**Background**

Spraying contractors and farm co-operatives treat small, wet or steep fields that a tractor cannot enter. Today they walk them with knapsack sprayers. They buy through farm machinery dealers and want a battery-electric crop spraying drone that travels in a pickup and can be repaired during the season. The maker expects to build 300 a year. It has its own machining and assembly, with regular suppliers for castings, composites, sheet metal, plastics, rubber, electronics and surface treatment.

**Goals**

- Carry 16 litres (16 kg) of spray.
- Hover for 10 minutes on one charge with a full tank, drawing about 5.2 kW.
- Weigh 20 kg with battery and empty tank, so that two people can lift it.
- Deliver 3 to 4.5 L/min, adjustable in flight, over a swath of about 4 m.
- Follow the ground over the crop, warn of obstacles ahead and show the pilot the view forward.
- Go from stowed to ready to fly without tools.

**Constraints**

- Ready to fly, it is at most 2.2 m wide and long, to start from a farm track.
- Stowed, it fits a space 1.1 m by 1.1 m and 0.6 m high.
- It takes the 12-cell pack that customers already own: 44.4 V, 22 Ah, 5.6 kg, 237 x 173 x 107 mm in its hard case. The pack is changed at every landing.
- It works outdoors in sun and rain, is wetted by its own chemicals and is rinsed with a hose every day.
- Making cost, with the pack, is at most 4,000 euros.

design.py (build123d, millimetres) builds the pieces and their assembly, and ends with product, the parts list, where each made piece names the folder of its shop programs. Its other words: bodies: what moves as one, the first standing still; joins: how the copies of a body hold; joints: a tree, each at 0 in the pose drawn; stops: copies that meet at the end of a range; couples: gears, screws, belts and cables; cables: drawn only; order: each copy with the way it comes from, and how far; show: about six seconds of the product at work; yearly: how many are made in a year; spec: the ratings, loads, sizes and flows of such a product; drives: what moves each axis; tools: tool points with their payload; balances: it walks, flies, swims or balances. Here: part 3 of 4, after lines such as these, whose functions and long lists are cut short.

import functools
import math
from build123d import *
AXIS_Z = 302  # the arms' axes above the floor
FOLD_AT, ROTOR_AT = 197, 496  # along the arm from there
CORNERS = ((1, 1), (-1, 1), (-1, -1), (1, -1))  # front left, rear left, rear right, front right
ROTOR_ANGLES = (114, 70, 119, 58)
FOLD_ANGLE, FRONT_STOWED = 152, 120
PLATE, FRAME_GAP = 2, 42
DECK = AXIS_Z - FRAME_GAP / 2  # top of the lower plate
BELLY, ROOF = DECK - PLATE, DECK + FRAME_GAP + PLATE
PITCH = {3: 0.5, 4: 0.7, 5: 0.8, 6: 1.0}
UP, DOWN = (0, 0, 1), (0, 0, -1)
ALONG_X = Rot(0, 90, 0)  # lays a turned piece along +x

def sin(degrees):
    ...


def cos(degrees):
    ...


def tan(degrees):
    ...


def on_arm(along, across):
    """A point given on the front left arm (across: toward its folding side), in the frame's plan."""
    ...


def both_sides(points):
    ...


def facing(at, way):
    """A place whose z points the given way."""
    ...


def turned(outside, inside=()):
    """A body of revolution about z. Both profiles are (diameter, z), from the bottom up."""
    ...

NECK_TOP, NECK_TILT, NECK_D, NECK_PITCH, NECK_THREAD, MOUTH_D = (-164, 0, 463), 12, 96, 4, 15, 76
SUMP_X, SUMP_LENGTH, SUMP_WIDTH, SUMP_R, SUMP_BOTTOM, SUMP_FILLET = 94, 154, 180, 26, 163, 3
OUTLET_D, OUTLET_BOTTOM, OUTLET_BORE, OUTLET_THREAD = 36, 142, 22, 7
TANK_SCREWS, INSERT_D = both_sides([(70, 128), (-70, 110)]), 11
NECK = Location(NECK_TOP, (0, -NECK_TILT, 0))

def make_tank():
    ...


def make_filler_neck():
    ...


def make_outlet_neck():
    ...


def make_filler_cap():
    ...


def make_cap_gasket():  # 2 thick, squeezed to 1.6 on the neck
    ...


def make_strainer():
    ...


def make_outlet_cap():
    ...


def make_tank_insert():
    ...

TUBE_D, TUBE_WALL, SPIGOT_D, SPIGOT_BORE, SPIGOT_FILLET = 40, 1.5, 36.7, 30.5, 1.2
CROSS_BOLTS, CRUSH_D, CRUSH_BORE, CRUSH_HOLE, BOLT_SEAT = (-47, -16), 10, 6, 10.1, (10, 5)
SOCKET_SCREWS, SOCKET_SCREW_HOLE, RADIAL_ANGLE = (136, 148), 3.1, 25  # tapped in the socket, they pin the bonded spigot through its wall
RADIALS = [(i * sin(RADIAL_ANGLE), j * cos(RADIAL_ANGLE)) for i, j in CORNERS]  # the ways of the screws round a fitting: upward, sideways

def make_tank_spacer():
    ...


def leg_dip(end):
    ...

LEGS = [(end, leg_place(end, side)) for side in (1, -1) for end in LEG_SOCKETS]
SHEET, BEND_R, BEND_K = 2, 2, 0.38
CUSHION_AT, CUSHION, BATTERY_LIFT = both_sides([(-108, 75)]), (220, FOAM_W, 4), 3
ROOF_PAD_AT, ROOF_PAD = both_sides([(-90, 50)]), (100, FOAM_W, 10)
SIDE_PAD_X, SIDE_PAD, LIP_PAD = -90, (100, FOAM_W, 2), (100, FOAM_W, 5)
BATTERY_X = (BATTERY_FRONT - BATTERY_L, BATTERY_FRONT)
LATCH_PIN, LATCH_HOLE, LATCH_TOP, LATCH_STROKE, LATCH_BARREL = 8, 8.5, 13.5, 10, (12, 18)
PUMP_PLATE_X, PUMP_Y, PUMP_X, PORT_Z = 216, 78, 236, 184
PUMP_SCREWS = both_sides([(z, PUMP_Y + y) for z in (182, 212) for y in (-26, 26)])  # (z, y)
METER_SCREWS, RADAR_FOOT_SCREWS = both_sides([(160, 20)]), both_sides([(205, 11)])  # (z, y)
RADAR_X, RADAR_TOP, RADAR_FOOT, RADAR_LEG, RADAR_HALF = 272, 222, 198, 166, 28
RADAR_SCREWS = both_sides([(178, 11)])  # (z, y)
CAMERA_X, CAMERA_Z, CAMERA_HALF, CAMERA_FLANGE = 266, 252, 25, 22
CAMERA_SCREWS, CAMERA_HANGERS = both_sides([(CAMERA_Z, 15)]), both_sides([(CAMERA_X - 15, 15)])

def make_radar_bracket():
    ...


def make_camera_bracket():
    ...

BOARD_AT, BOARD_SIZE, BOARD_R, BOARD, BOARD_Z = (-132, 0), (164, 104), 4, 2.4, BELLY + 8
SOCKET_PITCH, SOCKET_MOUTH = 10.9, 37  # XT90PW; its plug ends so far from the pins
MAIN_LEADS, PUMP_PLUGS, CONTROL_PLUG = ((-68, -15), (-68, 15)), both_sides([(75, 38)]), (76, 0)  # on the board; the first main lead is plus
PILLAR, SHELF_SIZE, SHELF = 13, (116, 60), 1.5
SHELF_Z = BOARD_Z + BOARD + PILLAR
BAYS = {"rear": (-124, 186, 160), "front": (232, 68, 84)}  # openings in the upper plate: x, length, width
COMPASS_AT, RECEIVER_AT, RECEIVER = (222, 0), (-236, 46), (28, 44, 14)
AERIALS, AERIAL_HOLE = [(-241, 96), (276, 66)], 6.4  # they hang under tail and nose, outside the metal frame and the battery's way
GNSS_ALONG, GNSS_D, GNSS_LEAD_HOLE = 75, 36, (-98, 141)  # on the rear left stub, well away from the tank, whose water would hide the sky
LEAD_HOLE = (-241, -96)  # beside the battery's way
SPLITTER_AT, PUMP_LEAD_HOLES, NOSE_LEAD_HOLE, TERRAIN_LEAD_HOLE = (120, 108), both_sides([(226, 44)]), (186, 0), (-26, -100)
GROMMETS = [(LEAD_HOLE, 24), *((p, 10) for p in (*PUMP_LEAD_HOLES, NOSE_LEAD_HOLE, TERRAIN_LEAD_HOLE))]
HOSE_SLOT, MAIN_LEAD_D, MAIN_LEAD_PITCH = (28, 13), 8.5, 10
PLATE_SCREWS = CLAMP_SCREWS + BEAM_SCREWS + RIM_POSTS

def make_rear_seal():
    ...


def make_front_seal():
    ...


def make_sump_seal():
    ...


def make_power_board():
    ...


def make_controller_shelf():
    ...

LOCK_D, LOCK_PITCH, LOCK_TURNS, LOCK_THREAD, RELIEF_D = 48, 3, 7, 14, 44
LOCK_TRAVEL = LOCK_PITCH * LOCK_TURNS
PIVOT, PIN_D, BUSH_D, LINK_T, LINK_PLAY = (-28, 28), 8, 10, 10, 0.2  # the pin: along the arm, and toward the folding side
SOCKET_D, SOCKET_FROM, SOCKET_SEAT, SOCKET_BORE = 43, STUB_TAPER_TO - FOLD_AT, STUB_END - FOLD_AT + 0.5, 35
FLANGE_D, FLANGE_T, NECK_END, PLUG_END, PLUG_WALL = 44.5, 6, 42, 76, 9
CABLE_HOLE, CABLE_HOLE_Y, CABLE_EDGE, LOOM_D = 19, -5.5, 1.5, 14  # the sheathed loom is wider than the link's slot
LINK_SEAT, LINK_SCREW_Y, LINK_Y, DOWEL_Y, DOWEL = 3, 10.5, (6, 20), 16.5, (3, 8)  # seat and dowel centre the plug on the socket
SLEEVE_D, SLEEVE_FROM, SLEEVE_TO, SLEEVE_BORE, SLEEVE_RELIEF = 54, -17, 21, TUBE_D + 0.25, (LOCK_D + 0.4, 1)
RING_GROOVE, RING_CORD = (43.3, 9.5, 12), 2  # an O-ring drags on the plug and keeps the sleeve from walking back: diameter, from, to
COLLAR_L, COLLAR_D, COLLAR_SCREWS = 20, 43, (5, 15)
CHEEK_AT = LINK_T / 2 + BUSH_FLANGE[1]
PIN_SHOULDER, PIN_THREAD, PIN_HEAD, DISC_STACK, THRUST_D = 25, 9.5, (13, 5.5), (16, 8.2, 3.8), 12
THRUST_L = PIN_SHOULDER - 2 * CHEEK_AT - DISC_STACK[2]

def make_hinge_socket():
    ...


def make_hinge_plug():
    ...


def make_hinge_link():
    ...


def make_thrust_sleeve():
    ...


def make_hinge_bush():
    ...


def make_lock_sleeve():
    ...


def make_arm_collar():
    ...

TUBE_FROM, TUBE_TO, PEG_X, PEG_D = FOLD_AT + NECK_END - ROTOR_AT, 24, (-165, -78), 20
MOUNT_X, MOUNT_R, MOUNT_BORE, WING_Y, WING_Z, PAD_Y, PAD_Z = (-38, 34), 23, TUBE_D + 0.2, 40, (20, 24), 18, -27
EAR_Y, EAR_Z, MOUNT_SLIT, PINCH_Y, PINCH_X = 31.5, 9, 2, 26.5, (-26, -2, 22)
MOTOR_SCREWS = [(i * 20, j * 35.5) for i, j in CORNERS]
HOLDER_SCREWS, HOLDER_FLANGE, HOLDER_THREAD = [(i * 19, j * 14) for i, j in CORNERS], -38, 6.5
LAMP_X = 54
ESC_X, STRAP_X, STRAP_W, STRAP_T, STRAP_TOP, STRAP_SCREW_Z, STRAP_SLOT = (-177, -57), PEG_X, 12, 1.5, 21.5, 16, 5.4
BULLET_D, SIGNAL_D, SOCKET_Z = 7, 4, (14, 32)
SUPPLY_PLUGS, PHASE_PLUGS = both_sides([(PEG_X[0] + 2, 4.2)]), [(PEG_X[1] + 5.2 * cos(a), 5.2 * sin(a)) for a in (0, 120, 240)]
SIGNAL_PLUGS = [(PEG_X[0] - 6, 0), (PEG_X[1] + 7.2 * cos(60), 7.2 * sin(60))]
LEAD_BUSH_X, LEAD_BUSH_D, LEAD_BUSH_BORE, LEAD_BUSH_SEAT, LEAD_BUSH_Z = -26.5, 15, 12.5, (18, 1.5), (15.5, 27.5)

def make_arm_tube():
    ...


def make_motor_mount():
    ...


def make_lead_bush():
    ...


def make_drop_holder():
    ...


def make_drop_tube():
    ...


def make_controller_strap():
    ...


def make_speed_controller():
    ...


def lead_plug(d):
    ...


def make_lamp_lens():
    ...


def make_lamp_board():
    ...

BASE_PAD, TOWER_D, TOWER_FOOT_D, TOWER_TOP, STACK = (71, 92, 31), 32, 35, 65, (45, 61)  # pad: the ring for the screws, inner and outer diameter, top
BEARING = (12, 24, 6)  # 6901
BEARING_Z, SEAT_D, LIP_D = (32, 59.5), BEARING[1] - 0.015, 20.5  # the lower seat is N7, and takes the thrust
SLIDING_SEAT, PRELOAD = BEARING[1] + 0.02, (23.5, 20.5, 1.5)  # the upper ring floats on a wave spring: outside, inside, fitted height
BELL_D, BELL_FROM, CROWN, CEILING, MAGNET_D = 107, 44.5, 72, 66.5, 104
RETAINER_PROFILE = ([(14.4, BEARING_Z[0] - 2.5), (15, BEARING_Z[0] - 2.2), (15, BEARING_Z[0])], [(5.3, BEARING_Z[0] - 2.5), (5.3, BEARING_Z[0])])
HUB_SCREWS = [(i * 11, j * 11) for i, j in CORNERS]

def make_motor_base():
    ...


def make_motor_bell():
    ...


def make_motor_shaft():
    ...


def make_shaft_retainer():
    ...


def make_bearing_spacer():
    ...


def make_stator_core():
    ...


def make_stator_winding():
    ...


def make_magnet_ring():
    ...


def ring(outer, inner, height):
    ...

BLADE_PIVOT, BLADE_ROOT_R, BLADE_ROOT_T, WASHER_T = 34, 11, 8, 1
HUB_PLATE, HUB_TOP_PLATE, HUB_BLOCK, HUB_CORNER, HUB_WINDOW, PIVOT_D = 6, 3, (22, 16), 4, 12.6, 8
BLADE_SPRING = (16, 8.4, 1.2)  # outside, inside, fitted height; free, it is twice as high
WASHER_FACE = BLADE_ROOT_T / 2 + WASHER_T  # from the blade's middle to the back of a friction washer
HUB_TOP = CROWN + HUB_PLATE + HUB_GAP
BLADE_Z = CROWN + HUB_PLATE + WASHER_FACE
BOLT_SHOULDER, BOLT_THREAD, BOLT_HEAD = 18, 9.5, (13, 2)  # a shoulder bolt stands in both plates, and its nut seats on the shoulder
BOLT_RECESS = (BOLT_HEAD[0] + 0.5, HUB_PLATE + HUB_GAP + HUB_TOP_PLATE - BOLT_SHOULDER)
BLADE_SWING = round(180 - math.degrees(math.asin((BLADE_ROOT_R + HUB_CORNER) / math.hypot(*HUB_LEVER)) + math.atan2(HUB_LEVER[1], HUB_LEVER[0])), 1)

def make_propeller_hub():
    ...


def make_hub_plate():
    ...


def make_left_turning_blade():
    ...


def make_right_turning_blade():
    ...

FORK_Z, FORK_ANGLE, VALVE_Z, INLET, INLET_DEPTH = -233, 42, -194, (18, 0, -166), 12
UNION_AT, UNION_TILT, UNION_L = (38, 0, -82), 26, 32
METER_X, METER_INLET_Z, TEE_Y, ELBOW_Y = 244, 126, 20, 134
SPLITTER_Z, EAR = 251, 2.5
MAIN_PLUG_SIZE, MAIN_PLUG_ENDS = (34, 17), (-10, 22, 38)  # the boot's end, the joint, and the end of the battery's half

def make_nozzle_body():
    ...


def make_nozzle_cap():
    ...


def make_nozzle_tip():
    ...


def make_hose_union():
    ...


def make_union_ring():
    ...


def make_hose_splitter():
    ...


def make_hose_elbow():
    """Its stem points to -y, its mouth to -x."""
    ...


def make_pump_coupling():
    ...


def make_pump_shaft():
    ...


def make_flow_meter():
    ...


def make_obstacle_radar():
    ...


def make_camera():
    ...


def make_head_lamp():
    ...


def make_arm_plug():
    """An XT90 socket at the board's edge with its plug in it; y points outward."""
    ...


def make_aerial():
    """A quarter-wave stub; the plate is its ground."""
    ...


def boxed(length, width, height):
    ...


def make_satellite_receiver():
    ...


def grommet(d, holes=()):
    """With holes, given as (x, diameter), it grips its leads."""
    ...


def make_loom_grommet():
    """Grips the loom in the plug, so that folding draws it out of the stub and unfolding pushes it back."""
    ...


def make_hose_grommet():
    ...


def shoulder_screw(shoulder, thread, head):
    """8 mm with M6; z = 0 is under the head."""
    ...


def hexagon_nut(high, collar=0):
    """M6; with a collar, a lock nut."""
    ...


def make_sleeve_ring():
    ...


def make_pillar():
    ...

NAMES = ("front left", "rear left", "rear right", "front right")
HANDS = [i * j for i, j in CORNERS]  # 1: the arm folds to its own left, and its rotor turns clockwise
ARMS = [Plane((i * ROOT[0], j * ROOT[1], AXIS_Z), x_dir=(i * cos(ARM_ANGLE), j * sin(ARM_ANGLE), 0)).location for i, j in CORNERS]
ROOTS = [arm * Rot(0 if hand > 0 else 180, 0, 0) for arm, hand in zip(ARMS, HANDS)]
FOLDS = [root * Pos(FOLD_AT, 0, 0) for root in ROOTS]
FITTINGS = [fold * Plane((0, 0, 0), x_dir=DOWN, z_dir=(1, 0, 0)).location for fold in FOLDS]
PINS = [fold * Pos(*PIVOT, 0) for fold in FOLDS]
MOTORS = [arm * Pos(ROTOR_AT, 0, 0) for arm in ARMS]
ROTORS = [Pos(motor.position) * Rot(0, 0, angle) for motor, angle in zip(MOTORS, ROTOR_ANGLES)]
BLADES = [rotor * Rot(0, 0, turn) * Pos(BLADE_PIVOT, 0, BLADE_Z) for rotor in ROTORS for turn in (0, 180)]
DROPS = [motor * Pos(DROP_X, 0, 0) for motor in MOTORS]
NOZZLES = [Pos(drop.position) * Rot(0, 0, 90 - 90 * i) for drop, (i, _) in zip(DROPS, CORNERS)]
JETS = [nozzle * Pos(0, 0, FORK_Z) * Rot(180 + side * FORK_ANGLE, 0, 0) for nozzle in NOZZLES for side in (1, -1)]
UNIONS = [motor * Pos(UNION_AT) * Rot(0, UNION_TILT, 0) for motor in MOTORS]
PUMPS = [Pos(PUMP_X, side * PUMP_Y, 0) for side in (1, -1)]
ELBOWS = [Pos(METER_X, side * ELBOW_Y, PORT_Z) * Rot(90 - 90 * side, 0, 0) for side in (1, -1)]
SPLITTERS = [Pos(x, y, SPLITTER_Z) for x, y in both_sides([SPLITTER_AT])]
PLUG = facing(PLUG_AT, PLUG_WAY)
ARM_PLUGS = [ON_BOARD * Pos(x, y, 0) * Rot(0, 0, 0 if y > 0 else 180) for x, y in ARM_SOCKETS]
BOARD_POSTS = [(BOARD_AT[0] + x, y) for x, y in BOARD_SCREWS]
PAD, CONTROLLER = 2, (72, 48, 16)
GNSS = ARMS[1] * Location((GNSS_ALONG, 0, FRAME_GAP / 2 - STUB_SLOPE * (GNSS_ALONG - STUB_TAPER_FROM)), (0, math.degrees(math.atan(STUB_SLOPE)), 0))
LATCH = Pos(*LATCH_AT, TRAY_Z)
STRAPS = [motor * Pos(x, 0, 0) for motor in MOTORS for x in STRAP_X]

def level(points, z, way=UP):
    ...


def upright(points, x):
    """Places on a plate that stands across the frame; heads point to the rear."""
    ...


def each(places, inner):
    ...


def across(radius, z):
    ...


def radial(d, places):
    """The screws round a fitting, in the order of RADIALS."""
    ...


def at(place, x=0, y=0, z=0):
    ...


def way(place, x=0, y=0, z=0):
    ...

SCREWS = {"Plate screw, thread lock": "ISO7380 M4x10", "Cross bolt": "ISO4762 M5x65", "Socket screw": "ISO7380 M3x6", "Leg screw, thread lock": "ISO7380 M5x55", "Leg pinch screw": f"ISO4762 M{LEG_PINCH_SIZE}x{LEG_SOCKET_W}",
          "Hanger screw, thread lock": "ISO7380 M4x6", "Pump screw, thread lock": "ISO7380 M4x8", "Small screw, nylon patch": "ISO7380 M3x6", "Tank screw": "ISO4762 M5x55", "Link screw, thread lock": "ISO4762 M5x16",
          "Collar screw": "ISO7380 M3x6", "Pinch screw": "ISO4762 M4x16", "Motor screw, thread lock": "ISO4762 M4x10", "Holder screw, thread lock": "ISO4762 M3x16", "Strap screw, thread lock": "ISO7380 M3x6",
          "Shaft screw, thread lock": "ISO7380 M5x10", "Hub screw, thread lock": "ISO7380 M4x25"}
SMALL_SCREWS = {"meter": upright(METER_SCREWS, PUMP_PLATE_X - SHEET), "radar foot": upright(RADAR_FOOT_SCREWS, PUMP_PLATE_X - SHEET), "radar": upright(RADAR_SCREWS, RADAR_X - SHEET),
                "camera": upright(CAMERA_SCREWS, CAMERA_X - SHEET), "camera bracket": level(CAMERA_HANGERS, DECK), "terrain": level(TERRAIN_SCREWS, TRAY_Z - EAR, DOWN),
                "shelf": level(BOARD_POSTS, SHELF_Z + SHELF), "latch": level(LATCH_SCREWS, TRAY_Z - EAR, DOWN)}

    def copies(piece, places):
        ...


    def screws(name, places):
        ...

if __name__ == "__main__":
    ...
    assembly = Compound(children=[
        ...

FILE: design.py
        *copies(make_pump_shaft(), PUMPS),  # Pump shaft
        *screws("Pump screw, thread lock", upright(PUMP_SCREWS, PUMP_PLATE_X - SHEET)),  # Pump screw, thread lock
        *copies(make_pump_coupling(), [facing((METER_X, side * (TEE_Y + 5), PORT_Z), (0, 1, 0)) for side in (1, -1)]),  # Pump coupling
        *copies(make_hose_elbow(), ELBOWS),  # Hose elbow
        *copies(make_hose_splitter(), SPLITTERS),  # Hose splitter
        Pos(0, 0, 0) * make_flow_meter(),  # Flow meter-1
        Pos(0, 0, 0) * make_radar_bracket(),  # Radar bracket-1
        Pos(0, 0, 0) * make_obstacle_radar(),  # Obstacle radar-1
        Pos(0, 0, 0) * make_camera_bracket(),  # Camera bracket-1
        Pos(0, 0, 0) * make_camera(),  # Camera-1
        *copies(make_head_lamp(), [Pos(CAMERA_X + 23, y, CAMERA_Z) * ALONG_X for y in (34, -34)]),  # Head lamp
        *screws("Small screw, nylon patch", sum(SMALL_SCREWS.values(), [])),  # Small screw, nylon patch
        *copies(ring(4.2, 3, 8), level(BOARD_POSTS, BELLY)),  # Board standoff
        Pos(*BOARD_AT, BOARD_Z) * make_power_board(),  # Power board-1
        *copies(make_arm_plug(), ARM_PLUGS),  # Arm plug
        *copies(make_pillar(), level(BOARD_POSTS, BOARD_Z + BOARD)),  # Pillar
        Pos(*BOARD_AT, SHELF_Z) * make_controller_shelf(),  # Controller shelf-1
        Pos(*BOARD_AT, SHELF_Z + SHELF) * boxed(64, 42, PAD),  # Damping pad-1
        Pos(*BOARD_AT, SHELF_Z + SHELF + PAD) * boxed(*CONTROLLER),  # Flight controller-1
        GNSS * make_satellite_receiver(),  # Satellite receiver-1
        Pos(*COMPASS_AT, DECK) * boxed(24, 24, 9),  # Compass-1
        Pos(*RECEIVER_AT, DECK) * boxed(*RECEIVER),  # Radio receiver-1
        *copies(make_aerial(), level(AERIALS, BELLY)),  # Aerial
        *copies(hexagon_nut(3.2), level(AERIALS, DECK)),  # Aerial nut
        Pos(*LEAD_HOLE, BELLY) * grommet(GROMMETS[0][1], holes=[(side * MAIN_LEAD_PITCH / 2, MAIN_LEAD_D) for side in (1, -1)]),  # Lead grommet-1
        *copies(grommet(GROMMETS[1][1]), level([p for p, _ in GROMMETS[1:]], BELLY) + level([GNSS_LEAD_HOLE], ROOF - PLATE)),  # Grommet
        *copies(make_hose_grommet(), level(both_sides([SPLITTER_AT]), BELLY)),  # Hose grommet
        Pos(BAYS["rear"][0], 0, ROOF) * make_rear_seal(),  # Rear seal-1
        Pos(BAYS["front"][0], 0, ROOF) * make_front_seal(),  # Front seal-1
        Pos(SUMP_X, 0, ROOF) * make_sump_seal(),  # Sump seal-1
        Pos(0, 0, 0) * make_tank(),  # Tank-1
        *copies(make_tank_insert(), level(TANK_SCREWS, ROOF)),  # Tank insert
        *copies(make_tank_spacer(), level(TANK_SCREWS, DECK)),  # Tank spacer
        *screws("Tank screw", level(TANK_SCREWS, BELLY, DOWN)),  # Tank screw
        NECK * make_filler_neck(),  # Filler neck-1
        Pos(SUMP_X, 0, OUTLET_BOTTOM) * make_outlet_neck(),  # Outlet neck-1
        NECK * make_strainer(),  # Strainer-1
        NECK * make_cap_gasket(),  # Cap gasket-1
        NECK * make_filler_cap(),  # Filler cap-1
        Pos(SUMP_X, 0, OUTLET_BOTTOM) * make_outlet_cap(),  # Outlet cap-1
        *copies(make_hinge_socket(), FITTINGS),  # Hinge socket
        *screws("Socket screw", each(FITTINGS, radial(SOCKET_D, [x - FOLD_AT for x in SOCKET_SCREWS]))),  # Socket screw
        *copies(shoulder_screw(PIN_SHOULDER, PIN_THREAD, PIN_HEAD), each(PINS, [Pos(0, 0, PIN_SHOULDER - CHEEK_AT)])),  # Hinge pin
        *copies(ring(*DISC_STACK), each(PINS, [Pos(0, 0, CHEEK_AT + THRUST_L)])),  # Disc spring
        *copies(make_thrust_sleeve(), each(PINS, [Pos(0, 0, CHEEK_AT)])),  # Thrust sleeve
        *copies(make_hinge_link(), FOLDS),  # Hinge link
        *copies(make_hinge_bush(), each(PINS, [facing((0, 0, side * LINK_T / 2), (0, 0, side)) for side in (1, -1)])),  # Hinge bush
        *copies(turned([(DOWEL[0], 0), DOWEL]), each(FITTINGS, [Pos(0, DOWEL_Y, LINK_SEAT - DOWEL[1] / 2)])),  # Link dowel
        *copies(make_hinge_plug(), FITTINGS),  # Hinge plug
        *screws("Link screw, thread lock", each(FITTINGS, [Pos(0, LINK_SCREW_Y, PLUG_WALL)])),  # Link screw, thread lock
        *copies(make_lock_sleeve(), FITTINGS),  # Lock sleeve
        *copies(make_sleeve_ring(), each(FITTINGS, [Pos(0, 0, sum(RING_GROOVE[1:]) / 2)])),  # Sleeve O-ring
        *copies(make_loom_grommet(), each(FITTINGS, [Pos(0, CABLE_HOLE_Y, 0)])),  # Loom grommet
        *copies(make_arm_collar(), each(FITTINGS, [Pos(0, 0, NECK_END)])),  # Arm collar
        *screws("Collar screw", each(FITTINGS, radial(COLLAR_D, [NECK_END + z for z in COLLAR_SCREWS]))),  # Collar screw
        *copies(make_arm_tube(), MOTORS),  # Arm tube
        *copies(make_speed_controller(), MOTORS),  # Speed controller
        *copies(lead_plug(BULLET_D), each(MOTORS, level(SUPPLY_PLUGS + PHASE_PLUGS, 0))),  # Bullet plug
        *copies(lead_plug(SIGNAL_D), each(MOTORS, level(SIGNAL_PLUGS, 0))),  # Signal plug
        *copies(make_controller_strap(), STRAPS),  # Controller strap
        *screws("Strap screw, thread lock", each(STRAPS, across(TUBE_D / 2 + STRAP_T, STRAP_SCREW_Z))),  # Strap screw, thread lock
        *copies(make_motor_mount(), MOTORS),  # Motor mount
        *screws("Pinch screw", each(MOTORS, level([(x, PINCH_Y) for x in PINCH_X], -EAR_Z, DOWN))),  # Pinch screw
        *copies(make_lamp_lens(), MOTORS),  # Lamp lens
        *copies(make_lamp_board(), each(MOTORS, [ALONG_X])),  # Lamp board
        *copies(make_drop_holder(), DROPS),  # Drop holder
        *screws("Holder screw, thread lock", each(DROPS, level(HOLDER_SCREWS, HOLDER_FLANGE, DOWN))),  # Holder screw, thread lock
        *copies(make_drop_tube(), DROPS),  # Drop tube
        *copies(make_nozzle_body(), NOZZLES),  # Nozzle body
        *copies(make_nozzle_cap(), JETS),  # Nozzle cap
        *copies(make_nozzle_tip(), JETS),  # Nozzle tip
        *copies(make_hose_union(), UNIONS),  # Hose union
        *copies(make_union_ring(), each(UNIONS, [facing((0, 0, side * (UNION_L / 2 - 3)), (0, 0, side)) for side in (1, -1)])),  # Union ring
        *copies(make_motor_base(), MOTORS),  # Motor base
        *copies(make_lead_bush(), each(MOTORS, [Pos(LEAD_BUSH_X, 0, 0)])),  # Lead bush
        *screws("Motor screw, thread lock", each(MOTORS, level(MOTOR_SCREWS, WING_Z[0], DOWN))),  # Motor screw, thread lock
        *copies(make_stator_core(), MOTORS),  # Stator core
        *copies(make_stator_winding(), MOTORS),  # Stator winding
        *copies(ring(BEARING[1], 15.9, BEARING[2]), each(MOTORS, [Pos(0, 0, z) for z in BEARING_Z])),  # Bearing outer ring
        *copies(ring(*PRELOAD), each(MOTORS, [Pos(0, 0, BEARING_Z[1] - PRELOAD[2])])),  # Bearing spring
        *copies(ring(15.8, BEARING[0], BEARING[2]), each(ROTORS, [Pos(0, 0, z) for z in BEARING_Z])),  # Bearing inner ring
        *copies(make_bearing_spacer(), ROTORS),  # Bearing spacer
        *copies(ring(15.5, 12.1, CEILING - BEARING_Z[1] - BEARING[2]), each(ROTORS, [Pos(0, 0, BEARING_Z[1] + BEARING[2])])),  # Shim
        *copies(make_motor_shaft(), ROTORS),  # Motor shaft
        *copies(make_shaft_retainer(), ROTORS),  # Shaft retainer
        *screws("Shaft screw, thread lock", each(ROTORS, [facing((0, 0, RETAINER_PROFILE[0][0][1]), DOWN)])),  # Shaft screw, thread lock
        *copies(make_motor_bell(), ROTORS),  # Motor bell
        *copies(make_magnet_ring(), ROTORS),  # Magnet ring
        *copies(make_propeller_hub(), each(ROTORS, [Pos(0, 0, CROWN)])),  # Propeller hub
        *copies(make_hub_plate(), each(ROTORS, [Pos(0, 0, HUB_TOP)])),  # Hub plate
        *screws("Hub screw, thread lock", each(ROTORS, level(HUB_SCREWS, HUB_TOP + HUB_TOP_PLATE))),  # Hub screw, thread lock
        *copies(ring(20, PIVOT_D + 0.2, WASHER_T), each(BLADES, [Pos(0, 0, -WASHER_FACE), Pos(0, 0, BLADE_ROOT_T / 2)])),  # Friction washer
        *copies(ring(*BLADE_SPRING), each(BLADES, [Pos(0, 0, WASHER_FACE)])),  # Wave washer
        *copies(shoulder_screw(BOLT_SHOULDER, BOLT_THREAD, BOLT_HEAD), each(BLADES, [facing((0, 0, CROWN + BOLT_RECESS[1] - BLADE_Z), DOWN)])),  # Blade bolt
        *copies(hexagon_nut(5.2, 1.8), each(BLADES, [Pos(0, 0, HUB_TOP + HUB_TOP_PLATE - BLADE_Z)])),  # Blade nut
        *copies(make_right_turning_blade(), [b for k, b in enumerate(BLADES) if HANDS[k // 2] > 0]),  # Clockwise blade
        *copies(make_left_turning_blade(), [b for k, b in enumerate(BLADES) if HANDS[k // 2] < 0]),  # Anticlockwise blade
    ])


# ---------------------------------------------------------------- the product
def some(name, first, last):
    return [f"{name}-{n}" for n in range(first, last + 1)]


def of(k, *names):
    """The copies of arm k; a name may come with its count on one arm."""
    return [copy for name in names for name, count in [name if isinstance(name, tuple) else (name, 1)] for copy in some(name, k * count + 1, (k + 1) * count)]


def small(group):
    before = sum(len(SMALL_SCREWS[g]) for g in list(SMALL_SCREWS)[:list(SMALL_SCREWS).index(group)])
    return some("Small screw, nylon patch", before + 1, before + len(SMALL_SCREWS[group]))


def blade(k, n):
    return f"{'Clockwise' if HANDS[k] > 0 else 'Anticlockwise'} blade-{k // 2 * 2 + n + 1}"


def made(material, finish, **more):
    return {"material": material, "finish": finish, **more}


def bought(name, finish, grams, material="ABS", **more):
    return {"bought": name, "finish": finish, "material": material, "grams": grams, **more}


def thread(d, pitch, start, end, male=False):
    return {"male": male, "d": d, "pitch": pitch, "from": list(start), "to": list(end)}


def taps(points, x, size, shift=0):
    return [thread(size, PITCH[size], (x, y - shift, z), (x + 6, y - shift, z)) for z, y in points]


BLACK, BLACK_PLASTIC, ORANGE, YELLOW = "#1c1c1e anodised", "#1b1b1d plastic", "#ff7410 plastic", "#f5b81e plastic"
AL, AL_SHEET, AL_HARD = "aluminium 6061-T6", "aluminium 5052-H32", "aluminium 7075-T6"
MADE = {
    "Tank": made("HDPE", ORANGE),
    **{name: made(AL, BLACK) for name in ("Lower plate", "Upper plate", "Cheek clamp", "Corner clamp", "Side beam", "Front leg socket", "Rear leg socket", "Tray rod", "Hinge plug",
                                          "Arm collar", "Arm tube", "Drop tube", "Motor base", "Motor bell", "Propeller hub", "Hub plate", "Controller shelf", "Tray crossbar")},
    **{name: made(AL, "aluminium") for name in ("Crush tube", "Rim post", "Tank spacer", "Leg block", "Bearing spacer", "Shaft retainer")},
    **{name: made(AL_SHEET, BLACK) for name in ("Battery tray", "Pump bracket", "Radar bracket", "Camera bracket", "Controller strap")},
    **{name: made("PA6-GF30", BLACK_PLASTIC) for name in ("Nose rim", "Tail rim")},
    **{name: made("foam", "dark grey foam") for name in ("Rear seal", "Front seal", "Sump seal")},
    "Skid": made(AL, BLACK), "Skid sleeve": made("rubber EPDM", "black rubber"), "Motor mount": made("aluminium 6063-T6", BLACK),
    "Drop holder": made("PA6", BLACK_PLASTIC), "Hinge link": made(AL_HARD, BLACK), "Hinge bush": made("phosphor bronze", "bronze"), "Arm stub": made("PPS-GF40", BLACK_PLASTIC),
    "Motor shaft": made("stainless steel 303", "stainless steel"), "Power board": made("FR4", "green"),
    "Thrust sleeve": made("stainless steel 303", "stainless steel"), "Lead bush": made("acetal (POM)", BLACK_PLASTIC),
    "Hinge socket": made(AL, BLACK, threads=[thread(LOCK_D, LOCK_PITCH, (0, 0, 0), (0, 0, -LOCK_THREAD), True)]),
    "Lock sleeve": made(AL, BLACK, threads=[thread(LOCK_D, LOCK_PITCH, (0, 0, -LOCK_THREAD), (0, 0, SLEEVE_RELIEF[1]))]),
}
MOTOR = "frameless brushless outrunner motor 96 x 16, 36 slots, 42 magnets, 110 rpm/V, 44.4 V 3200 W, sensorless"
PUMP = "diaphragm pump with sensorless brushless motor and controller, 44.4 V 60 W, 5 L/min, 3.5 bar, IP67"
NOZZLE, UNION = "twin flat-fan spray nozzle 110-015 with anti-drip valve", "push-in hose union 8 mm"
LAMP, CAMERA, CAP = "arm tip LED lamp 5 V 1 W", "FPV camera 12 V 3 W with two LED lamps", "vented filler cap 96 mm with gasket"
MAIN_PLUG = "anti-spark plug QS10-S, 180 A lasting, 400 A for seconds"
LATCH_UNIT = "flanged index plunger with return spring, stainless, pin 8 mm, stroke 10"
BOUGHT = {
    # All fasteners are stainless, for the spray
    **{name: {"bought": size, "finish": "stainless steel"} for name, size in {
        **SCREWS, "Hanger nut": "CLINCH M4", "Small nut": "CLINCH M3", "Board standoff": "STANDOFF M3x8", "Blade nut": "ISO7040 M6", "Aerial nut": "ISO4035 M6x0.75", "Link dowel": "ISO2338 3x8"}.items()},
    **{name: bought(text, "stainless steel", grams, "stainless steel 304", threads=[thread(6, 1, (0, 0, -shoulder), (0, 0, -shoulder - long), True)]) for name, text, grams, shoulder, long in (
        ("Hinge pin", "precision shoulder screw 8 x 25, M6, with thread lock", 17, PIN_SHOULDER, PIN_THREAD), ("Blade bolt", "precision shoulder screw 8 x 18, M6, low head", 11, BOLT_SHOULDER, BOLT_THREAD))},
    "Disc spring": bought("disc springs 16 x 8.2 x 0.9, two nested pairs face to face, free 4.3, 1800 N at 3.8", "stainless steel", 4, "stainless spring steel 301"),
    "Wave washer": bought("multi-turn wave spring washer 16 x 8.4, free 2.4, 80 N at 1.2", "stainless steel", 0.6, "stainless spring steel 301"),
    "Bearing spring": bought("wave spring washer for a 24 mm bearing seat, free 3, 45 N at 1.5", "stainless steel", 0.4, "stainless spring steel 301"),
    "Sleeve O-ring": {"bought": "ORING 40x2", "finish": "black rubber", "material": "rubber EPDM"},
    "Latch body": bought(LATCH_UNIT, "blackened steel", 17, "stainless steel 303"), "Latch pin": bought(LATCH_UNIT, BLACK_PLASTIC, 14, "stainless steel 303"),
    "Bearing outer ring": {"bought": "BEARING 6901"}, "Bearing inner ring": {"bought": "BEARING 6901"},
    "Shim": bought("shim ring 12 x 15.5 x 1", "stainless steel", 0.6, "stainless steel 304"),
    "Friction washer": bought("nylon washer 8.2 x 20 x 1", "white plastic", 0.3, "PA6"),
    "Pillar": bought("hexagon pillar M3 x 13, male and female", "brass", 2.5, "brass C360", threads=[thread(3, 0.5, (0, 0, 0), (0, 0, -7), True), thread(3, 0.5, (0, 0, PILLAR), (0, 0, PILLAR - 7))]),
    "Stator core": bought(MOTOR, "steel", 260, "electrical steel M270-35A"), "Stator winding": bought(MOTOR, "copper", 130, "copper"), "Magnet ring": bought(MOTOR, "steel", 118, "steel DC01"),
    "Clockwise blade": bought("folding propeller blade 34 x 11 inch, clockwise, carbon-filled nylon", "#3c3b3e plastic", 99, "PA6-GF30"),
    "Anticlockwise blade": bought("folding propeller blade 34 x 11 inch, anticlockwise, carbon-filled nylon", "#3c3b3e plastic", 99, "PA6-GF30"),
    "Speed controller": bought("potted speed controller with sealed sockets, 12S 44.4 V, 80 A lasting, 120 A peak", "#2a2a2d paint", 210, AL,
                               threads=[thread(3, 0.5, (x, s * TUBE_D / 2, STRAP_SCREW_Z), (x, s * (TUBE_D / 2 - 6), STRAP_SCREW_Z)) for x in STRAP_X for s in (1, -1)]),
    "Lamp lens": bought(LAMP, "clear", 17, "PC"), "Lamp board": bought(LAMP, "white plastic", 6, "PC"),
    "Nozzle body": bought(NOZZLE, BLACK_PLASTIC, 42, "PA6"), "Nozzle cap": bought(NOZZLE, "#e0201c plastic", 7, "PA6"), "Nozzle tip": bought(NOZZLE, YELLOW, 2, "acetal (POM)"),
    "Hose union": bought(UNION, BLACK_PLASTIC, 5, "PBT-GF30"), "Union ring": bought(UNION, "#1f62d0 plastic", 0.4, "acetal (POM)"),
    "Hose elbow": bought("push-in hose elbow 8 mm", BLACK_PLASTIC, 7, "PBT-GF30"), "Hose splitter": bought("push-in Y hose fitting 8 mm", BLACK_PLASTIC, 12, "PBT-GF30"),
    "Pump case": bought(PUMP, BLACK_PLASTIC, 318, "PA6-GF30", threads=taps(PUMP_SCREWS[:4], PUMP_PLATE_X - PUMP_X, 4, PUMP_Y)), "Pump shaft": bought(PUMP, "steel", 70, "steel C45"),
    "Flow meter": bought("turbine flow meter 12 V, 0.3 to 10 L/min, with tee", BLACK_PLASTIC, 38, "PA6", threads=taps(METER_SCREWS, PUMP_PLATE_X, 3)),
    "Obstacle radar": bought("obstacle radar 24 GHz, 12 V 2 W", BLACK_PLASTIC, 90, "ASA", threads=taps(RADAR_SCREWS, RADAR_X, 3)),
    "Terrain radar": bought("terrain radar 24 GHz, 12 V 1.5 W", BLACK_PLASTIC, 65, "ASA"),
    "Camera": bought(CAMERA, BLACK_PLASTIC, 70, "ASA", threads=taps(CAMERA_SCREWS, CAMERA_X, 3)), "Head lamp": bought(CAMERA, "white plastic", 2, "PC"),
    "Battery": bought("battery pack in a hard case, lithium 12S 44.4 V 22 Ah, with protection and thermistor", "#58c4d2 plastic", 5600, "PC"),
    **{name: bought(f"self-adhesive foam strip {size[1]} x {size[2]} with a slip film, {size[0]} long", "dark grey foam", 1, "foam")
       for name, size in (("Battery cushion", CUSHION), ("Top pad", ROOF_PAD), ("Side pad", SIDE_PAD), ("Front pad", LIP_PAD))},
    "Bullet plug": bought("5.5 mm bullet plug in a sealing sleeve, 100 A", "black rubber", 3, "brass C360"), "Signal plug": bought("keyed sealed plug 4 mm, three poles", BLACK_PLASTIC, 0.5, "PA6"),
    "Loom grommet": bought("rubber cable bush 19 x 14", "black rubber", 1, "rubber EPDM"),
    "Aerial": bought("quarter-wave stub aerial 2.4 GHz with bulkhead thread, IP67", BLACK_PLASTIC, 5, "TPU", threads=[thread(6, 0.75, (0, 0, 0), (0, 0, 8), True)]),
    "Pump coupling": bought("push-in straight coupling 9 mm", BLACK_PLASTIC, 4, "PBT-GF30"),
    "Main plug": bought(MAIN_PLUG, YELLOW, 30, "PA6"), "Plug boot": bought(MAIN_PLUG, "black rubber", 4, "PVC"), "Battery plug": bought(MAIN_PLUG, BLACK_PLASTIC, 28, "PA6"),
    "Arm plug": bought("board socket XT90PW with its plug, 45 A lasting, 90 A for a minute", YELLOW, 16, "PA6"),  # only the socket is soldered; the plug pulls out
    "Flight controller": bought("flight controller 12 V 4 W, IP67, with inertial unit, barometer, two supply inputs and current-limited ports", "dark grey paint", 85, AL),
    "Damping pad": bought("self-adhesive damping foam pad 64 x 42 x 2", "dark grey foam", 1, "foam"),
    "Satellite receiver": bought("satellite receiver with patch antenna 5 V 0.3 W, IP67", BLACK_PLASTIC, 16, "ASA"), "Compass": bought("potted compass 5 V 0.1 W", BLACK_PLASTIC, 7, "ASA"),

    "Hose grommet": bought("oval rubber grommet 28 x 13 that grips two hoses", "black rubber", 2, "rubber EPDM"), "Radio receiver": bought("radio air unit 2.4 GHz for control, telemetry and video, 12 V 3 W, IP67", "dark grey paint", 35, AL),
    "Lead grommet": bought("rubber grommet 24 mm that grips two leads", "black rubber", 2, "rubber EPDM"), "Grommet": bought("rubber grommet 10 mm", "black rubber", 0.5, "rubber EPDM"),
    "Tank insert": bought("spin-weld boss with a blind M5 insert", ORANGE, 4, "HDPE", threads=[thread(5, 0.8, (0, 0, 0), (0, 0, 12))]),
    "Filler cap": bought(CAP, BLACK_PLASTIC, 49, "PP", threads=[thread(NECK_D, NECK_PITCH, (0, 0, -14), (0, 0, 0))]), "Cap gasket": bought(CAP, "black rubber", 4, "rubber EPDM"),
    "Filler neck": bought("weld-on threaded tank neck 96 x 4", ORANGE, 24, "HDPE", threads=[thread(NECK_D, NECK_PITCH, (0, 0, 0), (0, 0, -NECK_THREAD), True)]),
    "Outlet neck": bought("weld-on threaded tank neck M36 x 2", ORANGE, 6, "HDPE", threads=[thread(OUTLET_D, 2, (0, 0, 0), (0, 0, OUTLET_THREAD), True)]),
    "Strainer": bought("filler strainer basket 75 mm", "white plastic", 14, "PP"),
    "Outlet cap": bought("tank outlet cap M36 x 2 with filter, seal and hose barb", ORANGE, 16, "PP", threads=[thread(OUTLET_D, 2, (0, 0, 0), (0, 0, OUTLET_THREAD - 1))]),
}

bodies, joints, couples, stops, drives, joins, root_steps, arm_steps = {"frame": ["Lower plate-1"]}, [], [], [], [], [], [], []
STOWED = []  # for each arm: its rotor square to it, and both blades laid back along it
for k, name in enumerate(NAMES):
    one = lambda piece: f"{piece}-{k + 1}"
    outward, side = way(ARMS[k], x=1), way(ROOTS[k], y=1)
    other_side = [-v for v in side]
    left, right = way(ARMS[k], y=1), way(ARMS[k], y=-1)
    arm, sleeve, rotor = f"{name} arm", f"{name} sleeve", f"{name} rotor"
    bodies[arm] = of(k, "Hinge link", ("Hinge bush", 2), "Link dowel", "Hinge plug", "Loom grommet", "Link screw, thread lock", "Arm collar", ("Collar screw", 8), "Arm tube", "Speed controller",
                     ("Bullet plug", 5), ("Signal plug", 2), ("Controller strap", 2), ("Strap screw, thread lock", 4),
                     "Motor mount", ("Pinch screw", 3), "Lamp lens", "Lamp board", "Drop holder", ("Holder screw, thread lock", 4), "Drop tube", "Nozzle body", ("Nozzle cap", 2), ("Nozzle tip", 2),
                     "Hose union", ("Union ring", 2), "Motor base", "Lead bush", ("Motor screw, thread lock", 4), "Stator core", "Stator winding", ("Bearing outer ring", 2), "Bearing spring")
    bodies[sleeve] = of(k, "Lock sleeve", "Sleeve O-ring")
    bodies[rotor] = of(k, ("Bearing inner ring", 2), "Bearing spacer", "Shim", "Motor shaft", "Shaft retainer", "Shaft screw, thread lock", "Motor bell", "Magnet ring", "Propeller hub", "Hub plate",
                       ("Hub screw, thread lock", 4), ("Friction washer", 4), ("Wave washer", 2), ("Blade bolt", 2), ("Blade nut", 2))
    bushes = of(k, ("Hinge bush", 2))
    square = (math.degrees(math.atan2(left[1], left[0])) - ROTOR_ANGLES[k] + 180) % 360 - 180
    STOWED.append({rotor: round(-HANDS[k] * square, 1), f"{name} blade 1": 84, f"{name} blade 2": -84})
    # The sleeve turns and slides on the plug's neck, and the socket's thread, which is bare and runs in grease, leads it
    joints += [{"name": f"{name} fold", "type": "hinge", "on": "frame", "moves": arm, "at": at(PINS[k]), "axis": [0, 0, HANDS[k]], "range": [0, FOLD_ANGLE],
                "after": {f"{name} lock.turn": 360 * LOCK_TURNS, **STOWED[k]}, "holds_by": [one("Thrust sleeve"), bushes[0]]},
               {"name": f"{name} lock", "type": "turn-slide", "on": arm, "moves": sleeve, "at": at(FOLDS[k]), "axis": outward, "range": {"slide": [0, LOCK_TRAVEL], "turn": [0, 360 * LOCK_TURNS]}},
               {"name": rotor, "type": "hinge", "on": arm, "moves": rotor, "at": at(ROTORS[k], z=STACK[0]), "axis": [0, 0, -HANDS[k]]}]
    couples.append({"follows": f"{name} lock.slide", "drive": f"{name} lock.turn", "ratio": LOCK_PITCH / 360, "between": [one("Lock sleeve"), one("Hinge socket")]})
    stops += [{"joint": f"{name} fold", "at": 0, "between": [one("Hinge plug"), one("Hinge socket")]}, {"joint": f"{name} fold", "at": FOLD_ANGLE, "between": [one("Hinge link"), one("Hinge socket")]},
              {"joint": f"{name} lock.slide", "at": 0, "between": [one("Lock sleeve"), one("Hinge plug")]}, {"joint": f"{name} lock.slide", "at": LOCK_TRAVEL, "between": [one("Lock sleeve"), one("Arm collar")]}]
    drives.append({"joint": rotor, "by": [one("Stator core"), one("Magnet ring")], "rated": 4.5, "peak": 8, "speed": 25800})
    washers = of(k, ("Friction washer", 4))
    for n in (0, 1):
        pivot = f"{name} blade {n + 1}"
        bodies[pivot] = [blade(k, n)]
        joints.append({"name": pivot, "type": "hinge", "on": rotor, "moves": pivot, "at": at(BLADES[2 * k + n]), "axis": list(UP), "range": [-BLADE_SWING, BLADE_SWING], "holds_by": [washers[2 * n + 1], blade(k, n)]})
        stops += [{"joint": pivot, "at": end, "between": [blade(k, n), one("Propeller hub")]} for end in (-BLADE_SWING, BLADE_SWING)]
    rings, cores = of(k, ("Bearing outer ring", 2)), of(k, ("Bearing inner ring", 2))
    joins += [[one(a), one(b), how] for a, b, how in (
        ("Hinge socket", "Arm stub", "glue"), ("Link dowel", "Hinge link", "press"), ("Loom grommet", "Hinge plug", "press"), ("Arm tube", "Hinge plug", "glue"), ("Motor mount", "Arm tube", "clamp"), ("Lamp lens", "Motor mount", "clamp"),
        ("Drop tube", "Drop holder", "glue"), ("Nozzle body", "Drop tube", "glue"), ("Stator core", "Motor base", "glue"), ("Magnet ring", "Motor bell", "glue"), ("Motor shaft", "Motor bell", "press"))]
    plugs = of(k, ("Bullet plug", 5), ("Signal plug", 2))
    joins += [[rings[0], one("Motor base"), "press"], [one("Arm plug"), "Power board-1", "solder"]]
    joins += [[copy, one(piece), how] for group, piece, how in ((bushes, "Hinge link", "press"), (plugs, "Speed controller", "press"), (of(k, ("Crush tube", 2)), "Arm stub", "glue")) for copy in group]
    pin_way = way(PINS[k], z=1)

    def round_fitting(piece):
        return [{"put": of(k, (piece, 8))[2 * n:2 * n + 2], "from": way(FITTINGS[k], *radial_way), "travel": 20} for n, radial_way in enumerate(RADIALS)]

    root_steps += [{"group": f"{name} root", "steps": [
        {"put": [one("Arm stub")]}, {"put": [one("Hinge socket")], "from": outward, "travel": 40}, *round_fitting("Socket screw"),
        {"put": of(k, ("Crush tube", 2)), "from": side, "travel": 60}, {"put": [one("Corner clamp")], "from": side, "travel": 20}, {"put": [one("Cheek clamp")], "from": other_side, "travel": 20},
        {"put": of(k, ("Cross bolt", 2)), "from": other_side, "travel": 75}]}, {"put": [f"@{name} root"], "from": UP, "travel": 60}]
    arm_steps += [
        {"group": f"{name} bell", "steps": [{"put": [one("Motor bell")]}, {"put": [one("Magnet ring")], "from": DOWN, "travel": 25}, {"put": [one("Motor shaft")], "from": UP, "travel": 50},
                                           {"put": [one("Shim")], "from": DOWN, "travel": 40}]},
        {"group": f"{name} motor", "steps": [
            {"put": [one("Motor base")]}, {"put": [rings[0], cores[0]], "from": DOWN, "travel": 20}, {"put": of(k, "Bearing spacer", "Bearing spring"), "from": UP, "travel": 35},
            {"put": [rings[1], cores[1]], "from": UP, "travel": 15}, {"put": of(k, "Stator core", "Stator winding"), "from": UP, "travel": 30}, {"put": [f"@{name} bell"], "from": UP, "travel": 45},
            {"put": [one("Shaft retainer")], "from": DOWN, "travel": 15}, {"put": [one("Shaft screw, thread lock")], "from": DOWN, "travel": 20}]},
        {"group": f"{name} propeller", "steps": [
            {"put": [one("Propeller hub")]}, {"put": of(k, ("Blade bolt", 2)), "from": DOWN, "travel": 35}, {"put": washers[0::2], "from": UP, "travel": 20},
            {"put": [blade(k, 0), blade(k, 1)], "from": UP, "travel": 40}, {"put": washers[1::2], "from": UP, "travel": 20}, {"put": of(k, ("Wave washer", 2)), "from": UP, "travel": 20},
            {"put": [one("Hub plate")], "from": UP, "travel": 20}, {"put": of(k, ("Blade nut", 2)), "from": UP, "travel": 15}]},
        {"group": f"{name} sleeve", "steps": [{"put": [one("Lock sleeve")]}, {"put": [one("Sleeve O-ring")], "from": outward, "travel": 15}]},
        {"group": f"{name} outer arm", "steps": [
            {"put": [one("Hinge link")]}, *({"put": [copy], "from": way(PINS[k], z=z), "travel": 10} for copy, z in zip(bushes, (1, -1))), {"put": [one("Link dowel")], "from": outward, "travel": 10},
            {"put": [one("Hinge plug")], "from": outward, "travel": 20}, {"put": [one("Link screw, thread lock")], "from": outward, "travel": 100}, {"put": [one("Loom grommet")], "from": outward, "travel": 80},
            {"put": [f"@{name} sleeve"], "from": outward, "travel": 100}, {"put": [one("Arm tube")], "from": outward, "travel": 45},
            {"put": [one("Arm collar")], "from": outward, "travel": 330}, *round_fitting("Collar screw"),
            {"put": [one("Motor mount")], "from": outward, "travel": 70}, {"put": [one("Lead bush")], "from": UP, "travel": 15}, {"put": of(k, "Lamp lens", "Lamp board"), "from": outward, "travel": 20},
            {"put": of(k, ("Pinch screw", 3)), "from": DOWN, "travel": 25}, {"put": [f"@{name} motor"], "from": UP, "travel": 40}, {"put": of(k, ("Motor screw, thread lock", 4)), "from": DOWN, "travel": 50},
            {"put": [one("Drop holder")], "from": DOWN, "travel": 20}, {"put": of(k, ("Holder screw, thread lock", 4)), "from": DOWN, "travel": 25}, {"put": [one("Drop tube")], "from": DOWN, "travel": 50},
            {"put": of(k, "Nozzle body", ("Nozzle cap", 2), ("Nozzle tip", 2)), "from": DOWN, "travel": 25}, {"put": of(k, "Hose union", ("Union ring", 2)), "from": outward, "travel": 40}]},
        {"put": [f"@{name} outer arm"], "from": outward, "travel": 40}, *({"put": [one(piece)], "from": pin_way, "travel": 45} for piece in ("Thrust sleeve", "Disc spring", "Hinge pin")),
        {"group": f"{name} controller", "steps": [{"put": [one("Speed controller")]}, {"put": plugs, "from": DOWN, "travel": 25}]},
        {"put": [f"@{name} controller"], "from": UP, "travel": 15}, {"put": of(k, ("Controller strap", 2)), "from": DOWN, "travel": 50},
        *({"put": of(k, ("Strap screw, thread lock", 4))[n::2], "from": w, "travel": 20} for n, w in enumerate((left, right))),
        {"put": [f"@{name} propeller"], "from": UP, "travel": 30}, {"put": of(k, ("Hub screw, thread lock", 4)), "from": UP, "travel": 30}]

skid_steps = []
for n, name in enumerate(("left", "right")):
    pump, skid, sockets = f"{name} pump", f"Skid-{n + 1}", [f"Front leg socket-{n + 1}", f"Rear leg socket-{n + 1}"]
    bodies[pump] = [f"Pump shaft-{n + 1}"]
    joints.append({"name": pump, "type": "hinge", "on": "frame", "moves": pump, "at": at(PUMPS[n], z=240), "axis": list(UP)})
    drives.append({"joint": pump, "by": [f"Pump case-{n + 1}", f"Pump shaft-{n + 1}"], "rated": 0.13, "peak": 0.3, "speed": 21000})
    joins += [[copy, skid, "clamp"] for copy in sockets] + [[copy, skid, "press"] for copy in of(n, ("Skid sleeve", 2))]
    joins += [[f"{pad}-{n + 1}", f"{sheet}-1", "glue"] for pad, sheet in (("Battery cushion", "Battery tray"), ("Side pad", "Battery tray"), ("Top pad", "Lower plate"))]
    joins += [[f"Hose elbow-{n + 1}", f"Pump case-{n + 1}", "press"], *([f"Pump coupling-{n + 1}", port, "press"] for port in (f"Pump case-{n + 1}", "Flow meter-1"))]
    steps = [{"put": [skid]}, *({"put": [copy], "along": skid} for copy in of(n, ("Skid sleeve", 2)))]
    for copy, pinch, (end, place) in zip(sockets, of(n, ("Leg pinch screw", 2)), LEGS[2 * n:]):
        steps += [{"put": [copy], "from": way(place, -cos(leg_dip(end)), sin(leg_dip(end))), "travel": 40}, {"put": [pinch], "from": way(place, z=1), "travel": 30}]
    skid_steps += [{"group": f"{name} skid", "steps": steps}, {"put": [f"@{name} skid"], "from": DOWN, "travel": 40}]

bodies["battery latch"] = ["Latch pin-1"]
joints.append({"name": "battery latch", "type": "slide", "on": "frame", "moves": "battery latch", "at": at(LATCH), "axis": list(DOWN), "range": [0, LATCH_STROKE], "holds_by": ["Latch pin-1", "Latch body-1"]})
bodies["filler cap"] = ["Filler cap-1", "Cap gasket-1"]
joints.append({"name": "filler cap", "type": "screw", "on": "frame", "moves": "filler cap", "at": at(NECK), "axis": way(NECK, z=1), "pitch": NECK_PITCH, "range": [0, 1440], "comes_out": True})
joins += [[copy, "Tank-1", "weld"] for copy in [*some("Tank insert", 1, 4), "Filler neck-1", "Outlet neck-1"]] + [[copy, "Lower plate-1", "press"] for copy in some("Board standoff", 1, 4)]
joins += [[copy, "Battery tray-1", "press"] for copy in some("Hanger nut", 1, 4)] + [[copy, "Lower plate-1", "press"] for copy in some("Hanger nut", 5, 8)]
joins += [[copy, f"{sheet}-1", "press"] for n, sheet in enumerate(("Battery tray", "Radar bracket", "Camera bracket", "Battery tray")) for copy in of(n, ("Small nut", 2))]
joins += [["Lead grommet-1", "Lower plate-1", "snap"], ["Satellite receiver-1", "Arm stub-2", "glue"]]
joins += [[a + "-1", b + "-1", "glue"] for a, b in (("Damping pad", "Controller shelf"), ("Flight controller", "Damping pad"), ("Compass", "Lower plate"), ("Radio receiver", "Lower plate"),
                                                    ("Rear seal", "Upper plate"), ("Front seal", "Upper plate"), ("Sump seal", "Upper plate"), ("Front pad", "Battery tray"))]

AHEAD, ASTERN, COUNT = (1, 0, 0), (-1, 0, 0), len(PLATE_SCREWS)


def put(copies, start, travel=30):
    return {"put": [copies] if isinstance(copies, str) else copies, "from": list(start), "travel": travel}


# Each arm's loom is laid through its stub before the upper plate goes on. Once the arm is pinned on, the loom is drawn into its tube, and the controller is plugged to it and to the motor from outside.
# Splitters and unions go on with their hoses and hang on them
order = [
    {"put": ["Lower plate-1"]}, put(some("Board standoff", 1, 4), DOWN), put([*some("Hanger nut", 5, 8), "Lead grommet-1", *some("Grommet", 1, 4), *some("Hose grommet", 1, 2)], UP),
    put([*some("Aerial", 1, 2), *some("Top pad", 1, 2)], DOWN), put(some("Aerial nut", 1, 2), UP),
    *root_steps, put(some("Side beam", 1, 2), UP, 50), put(some("Rim post", 1, 8), UP, 50), put(some("Plate screw, thread lock", 1, COUNT), DOWN), put(["Nose rim-1", "Tail rim-1"], UP, 50),
    {"group": "tray", "steps": [{"put": ["Battery tray-1"]}, put(some("Hanger nut", 1, 4), DOWN, 15), put(some("Small nut", 1, 2) + some("Small nut", 7, 8), UP, 15),
                                put("Terrain radar-1", DOWN), put(["Latch body-1", "Latch pin-1"], DOWN), put(small("terrain") + small("latch"), DOWN),
                                put(some("Battery cushion", 1, 2), UP, 20), put("Side pad-1", (0, -1, 0)), put("Side pad-2", (0, 1, 0)), put("Front pad-1", UP)]},
    put("@tray", DOWN, 40), put(some("Hanger screw, thread lock", 1, 4), UP, 50),
    {"group": "crossbar", "steps": [{"put": ["Tray crossbar-1"]}, put(some("Tray rod", 1, 2), UP, 20), put(some("Plate screw, thread lock", 2 * COUNT + 1, 2 * COUNT + 2), DOWN)]},
    put("@crossbar", DOWN, 125), put(some("Plate screw, thread lock", 2 * COUNT + 3, 2 * COUNT + 4), UP, 50),
    {"group": "camera", "steps": [{"put": ["Camera bracket-1"]}, put(some("Small nut", 5, 6), DOWN, 15), put(["Camera-1", *some("Head lamp", 1, 2)], AHEAD), put(small("camera"), ASTERN)]},
    put("@camera", AHEAD, 70), put(small("camera bracket"), UP, 50),
    {"group": "board", "steps": [{"put": ["Power board-1"]}, put(some("Arm plug", 1, 4), UP)]},
    put("@board", UP, 50), put(some("Pillar", 1, 4), UP, 50), put("Controller shelf-1", UP), put(small("shelf"), UP), put("Damping pad-1", UP), put("Flight controller-1", UP),
    put(["Compass-1", "Radio receiver-1", *some("Tank spacer", 1, 4), *some("Leg block", 1, 4)], UP, 50),
    put("Upper plate-1", UP), put(some("Plate screw, thread lock", COUNT + 1, 2 * COUNT), UP), put(["Rear seal-1", "Front seal-1", "Sump seal-1", "Grommet-5", "Satellite receiver-1"], UP),
    *skid_steps, put(some("Leg screw, thread lock", 1, 8), UP, 65),
    {"group": "radar", "steps": [{"put": ["Radar bracket-1"]}, put(some("Small nut", 3, 4), AHEAD, 15), put("Obstacle radar-1", AHEAD), put(small("radar"), ASTERN, 15)]},
    {"group": "pumps", "steps": [{"put": ["Pump bracket-1"]}, put("Flow meter-1", AHEAD, 50), put(small("meter"), ASTERN),
                                 *(put([f"{piece}-{n}" for piece in unit], (0, side, 0)) for n, side in ((1, 1), (2, -1)) for unit in (["Pump coupling"], ["Pump case", "Pump shaft"], ["Hose elbow"])),
                                 put(some("Pump screw, thread lock", 1, 8), ASTERN), put("@radar", UP, 100), put(small("radar foot"), ASTERN)]},
    put("@pumps", DOWN, 40), put(some("Hanger screw, thread lock", 5, 8), DOWN, 20),
    {"group": "tank", "steps": [{"put": ["Tank-1"]}, put([*some("Tank insert", 1, 4), "Outlet neck-1"], DOWN), put("Filler neck-1", way(NECK, z=1)), put("Outlet cap-1", DOWN, 45),
                                put("Strainer-1", way(NECK, z=1), 65), put(["Filler cap-1", "Cap gasket-1"], way(NECK, z=1))]},
    put("@tank", UP, 200), put(some("Tank screw", 1, 4), DOWN, 65), put(some("Hose splitter", 1, 2), DOWN, 40),
    *arm_steps, put("Battery-1", ASTERN, 300) | {"aside": {"Latch pin-1": [0, 0, -LATCH_STROKE]}},
    put(["Main plug-1", "Plug boot-1", "Battery plug-1"], ASTERN, 60)]


def cable(d, finish, *runs):
    """A cable through runs of (body, place, points); it leaves each point midway between the ways from and to its neighbours, unless the point gives its own way."""
    spots = [(body, at(place, *p[:3]), way(place, *p[3:]) if p[3:] else None) for body, place, points in runs for p in points]
    through = []
    for n, (body, p, heading) in enumerate(spots):
        ways = [(Vector(b[1]) - Vector(a[1])).normalized() for a, b in zip(spots[max(n - 1, 0):n + 1], spots[max(n - 1, 0) + 1:n + 2])]
        through.append([body, p, [round(v, 4) for v in (Vector(heading) if heading else sum(ways, Vector())).normalized()]])
    return {"d": d, "finish": finish, "through": through}


def bent(radius, *corners):
    """A run that is straight between its corners and goes round each at one radius."""
    points = [Vector(p) for p in corners]
    ways = [(b - a).normalized() for a, b in zip(points, points[1:])]
    spots = [(points[0], ways[0])]
    for p, before, after in zip(points[1:], ways, ways[1:]):
        reach = radius * tan(before.get_angle(after) / 2)
        spots += [(p - before * reach, before), (p + after * reach, after)]
    spots.append((points[-1], ways[-1]))
    return [(*p, *w) for n, (p, w) in enumerate(spots) if n == 0 or (p - spots[n - 1][0]).length > 1]


def flipped(points, side):
    return [(p[0], side * p[1], p[2], *((p[3], side * p[4], p[5]) if p[3:] else ())) for p in points]


# Each arm's hose and leads cross the fold as one loom in a clear sheath. The plug grips it, and it slides in the stub: folding draws 110 out of bows
# between the plates that hold 125 or more, and unfolding pushes it back
IN_LOOM = {"hose": (-2.2, 0), "plus": (3.2, -2.6), "minus": (3.2, 2.6), "signal": (-0.4, 5)}  # across and up from the sheath's middle
LANES, HOSE_LANE, LOOM_FROM, LOOM_TO = (7, (7.5, 12, 15.8)), (-8, 11.5), 70, FOLD_AT + 30  # past the crush tubes: across, and up or down

# Rails and what hangs on them
#       they have no fuse, which would drop the aircraft: the controllers limit their current, and the pack's protection opens on a short circuit
#     two pumps, 1.4 A each behind a 5 A fuse: a three-core lead with their PWM signal from the board
#   12 V for flight, 0.65 A of 1, from a 100 V converter with its own fuse: flight controller, which also reads the battery's voltage from the board, and on its current-limited ports the radio and, at 5 V, satellite receiver and compass
#     from the flight controller: a PWM lead to each speed controller, which feeds its tip lamp; from the radio: a coaxial lead to each aerial
#   12 V for the sensors in the spray, 0.55 A of 1, from a second converter and fuse: both radars, camera and flow meter. The flight controller passes it on, and falls back on it if its own supply fails
#   There is no brake, encoder or stop button: the radio disarms the motors
HERE, RED, DARK, WHITE, HOSE = Pos(0, 0, 0), "red rubber", "black rubber", "white rubber", "clear"
ON_CONTROLLER, UNDER_ROOF, ALONG = SHELF_Z + SHELF + PAD + CONTROLLER[2] / 2, ROOF - PLATE - 2, (1, 0, 0)
cables = []
for k, name in enumerate(NAMES):
    (i, j), hand, arm = CORNERS[k], HANDS[k], f"{name} arm"
    plug_x, plug_y, plug_z = at(ARM_PLUGS[k], 0, SOCKET_MOUTH, 5)

    def into_stub(start, across, up):
        """The last two corners of a run between the plates."""
        return [(i * x, y, AXIS_Z + up) for x, y in (on_arm(along, across) for along in (start, CROSS_BOLTS[1] + 6))]

    def through_fold(across, up):
        return [(body, ARMS[k], flipped([(x, CABLE_HOLE_Y + across, i * up, *ALONG) for x in places], hand)) for body, places in (("frame", (LOOM_FROM, FOLD_AT - 30)), (arm, (FOLD_AT + PLUG_WALL, LOOM_TO)))]

    for lane, (core, d, finish, (x, y)) in enumerate((("plus", 4, RED, SUPPLY_PLUGS[0]), ("minus", 4, DARK, SUPPLY_PLUGS[1]), ("signal", 2.5, WHITE, SIGNAL_PLUGS[0]))):
        up, aside = i * LANES[1][lane], j * SOCKET_PITCH * (0.5 - lane)
        z, low = AXIS_Z + up, AXIS_Z + up - 12
        if core == "signal":
            port = BOARD_AT[0] + (22 if i > 0 else -4)
            start = [(port, CONTROLLER[1] / 2, ON_CONTROLLER), (port, 40, ON_CONTROLLER), (port, 84, low if i > 0 else z)]
        else:
            start = [(plug_x + aside, abs(plug_y), plug_z), (plug_x + aside, 92 - aside / 2, plug_z)]
        bow = [(-41, 91, low), (-41, 22, low), (-16, 22, low), (-16, 117, z)] if i > 0 else [(-80, 102, z), (-80, 134, z), (-112, 134, z)]
        cables.append(cable(d, finish, ("frame", HERE, flipped(bent(12, *start, *bow, *into_stub(-73, LANES[0], up)), j)), *through_fold(*IN_LOOM[core]),
                            (arm, MOTORS[k], bent(13, (x - 24, y, 1), (x, y, 1), (x, y, SOCKET_Z[0])))))
    x, y = SPLITTER_AT[0] + i * 7, SPLITTER_AT[1]
    bow = [(x, y, 311), (80, 143.5, 291), (-10, 143.5, 287), (-10, 97, 304)] if i > 0 else [(x, y, 314), (7, 104, 314), (7, 8, 314), (-44, 8, 314), (-44, 99, 314)]
    cables.append(cable(8, HOSE, ("frame", HERE, flipped(bent(24, (x, y, SPLITTER_Z + 10), *bow, *into_stub(-78, *HOSE_LANE)), j)), *through_fold(*IN_LOOM["hose"]),
                        (arm, MOTORS[k], [(-190, 0, -12.5, *ALONG), (-26, 0, -12.5, *ALONG), (18, 0, 4, *ALONG), (LAMP_X - 11, 0, -21, *DOWN)]), (arm, UNIONS[k], [(0, 0, UNION_L / 2, *DOWN), (0, 0, 2, *DOWN)])))
    cables.append(cable(LOOM_D, HOSE, *through_fold(0, 0)))
    cables.append(cable(8, HOSE, (arm, UNIONS[k], [(0, 0, -2, *DOWN), (0, 0, -UNION_L / 2, *DOWN)]), (arm, NOZZLES[k], [(*INLET, *DOWN), (INLET[0], 0, INLET[2] - INLET_DEPTH, *DOWN)])))
    for (x, y), angle, low in zip(PHASE_PLUGS, (180, 60, 300), (-1, -5, -5)):
        u, v = LEAD_BUSH_X + 3 * cos(angle), 3 * sin(angle)
        cables.append(cable(5, DARK, (arm, MOTORS[k], bent(15, (x, y, SOCKET_Z[0]), (x, y, low), (u, v, low), (u, v, 33), (u - 11, 2 * v, STACK[0] - 2.5)))))
    x, y = SIGNAL_PLUGS[1]
    cables.append(cable(2, DARK, (arm, MOTORS[k], bent(6, (x, y, SOCKET_Z[0]), (x, y, 6), (x + 16, 12, 4), (TUBE_TO, 10, 4), (LAMP_X - 2, 8, 8)))))

for n, j in enumerate((1, -1)):
    x, y = PUMP_LEAD_HOLES[n]
    cables += [cable(8, HOSE, ("frame", ELBOWS[n], [(-10, 0, 0, *ASTERN), (-24, 0, 0, *ASTERN)]), ("frame", HERE, [(165, j * 124, 190)]), ("frame", SPLITTERS[n], [(0, 0, -22, *UP), (0, 0, -10, *UP)])),
               cable(4, DARK, ("frame", HERE, flipped([*bent(12, (BOARD_AT[0] + PUMP_PLUGS[0][0], PUMP_PLUGS[0][1], 295), (-44, 40, 289), (-10, 60, 286), (24, 96, 286), (152, 96, 286), (x, abs(y), 298), (x, abs(y), DECK)),
                                                       (x + 1, abs(y) + 1, 262), (PUMP_X - 4, PUMP_Y - 18.5, 244, 0.2, 1, 0)], j)))]
# The suction hose is stretched over both barbs
cables.append(cable(10, HOSE, ("frame", HERE, [*((SUMP_X + x, 0, OUTLET_BOTTOM - 4.5, *ALONG) for x in (23, 34)), (168, 0, 120), (208, 0, 92, *ALONG), *((METER_X, 0, METER_INLET_Z + z, *UP) for z in (0, 12))])))

for n, finish in enumerate((RED, DARK)):
    aside, (start, across), (x, y) = MAIN_LEAD_PITCH * (0.5 - n), MAIN_LEADS[n], LEAD_HOLE
    inside = bent(3 * MAIN_LEAD_D, (BOARD_AT[0] + start, across, 303), (x + aside, across, 308), (x + aside, y, 309), (x + aside, y, BELLY - 10))
    cables += [cable(MAIN_LEAD_D, finish, ("frame", HERE, [*inside, (-252 + aside, -103, 200), (-258 + aside, -122, 125)]), ("frame", PLUG, [(-aside, 0, MAIN_PLUG_ENDS[0], *UP)])),
               cable(MAIN_LEAD_D, finish, ("frame", HERE, [(BATTERY_X[0], -62 - aside, 215, *ASTERN), (-262, -66 - aside, 180, *DOWN), (-266, -80 - aside, 85)]),
                     ("frame", PLUG, [(-aside, MAIN_PLUG_SIZE[1] / 2, sum(MAIN_PLUG_ENDS[1:]) / 2, 0, -1, 0)]))]

FRONT_FACE, REAR_FACE = (BOARD_AT[0] + way * CONTROLLER[0] / 2 for way in (1, -1))
NOSE_RUN = lambda n: [*bent(10, (FRONT_FACE, -10 + 4 * n, ON_CONTROLLER), (-80 - 2 * n, -10 + 4 * n, ON_CONTROLLER), (-62 - 3 * n, 30, UNDER_ROOF), (20 - n, 95 + 3 * n, UNDER_ROOF), (150 + n, 95 + 3 * n, UNDER_ROOF),
                           (176 + 3 * n, 78 + n, UNDER_ROOF)), (182 + 3 * n, 50, 316, 0, -1, -0.2)]
NOSE_DROP = lambda x, y: [(NOSE_LEAD_HOLE[0] - 4 + x, 16 + y, 303), (NOSE_LEAD_HOLE[0] + x, y, DECK, *DOWN), (NOSE_LEAD_HOLE[0] + x, y, BELLY - 6, *DOWN)]
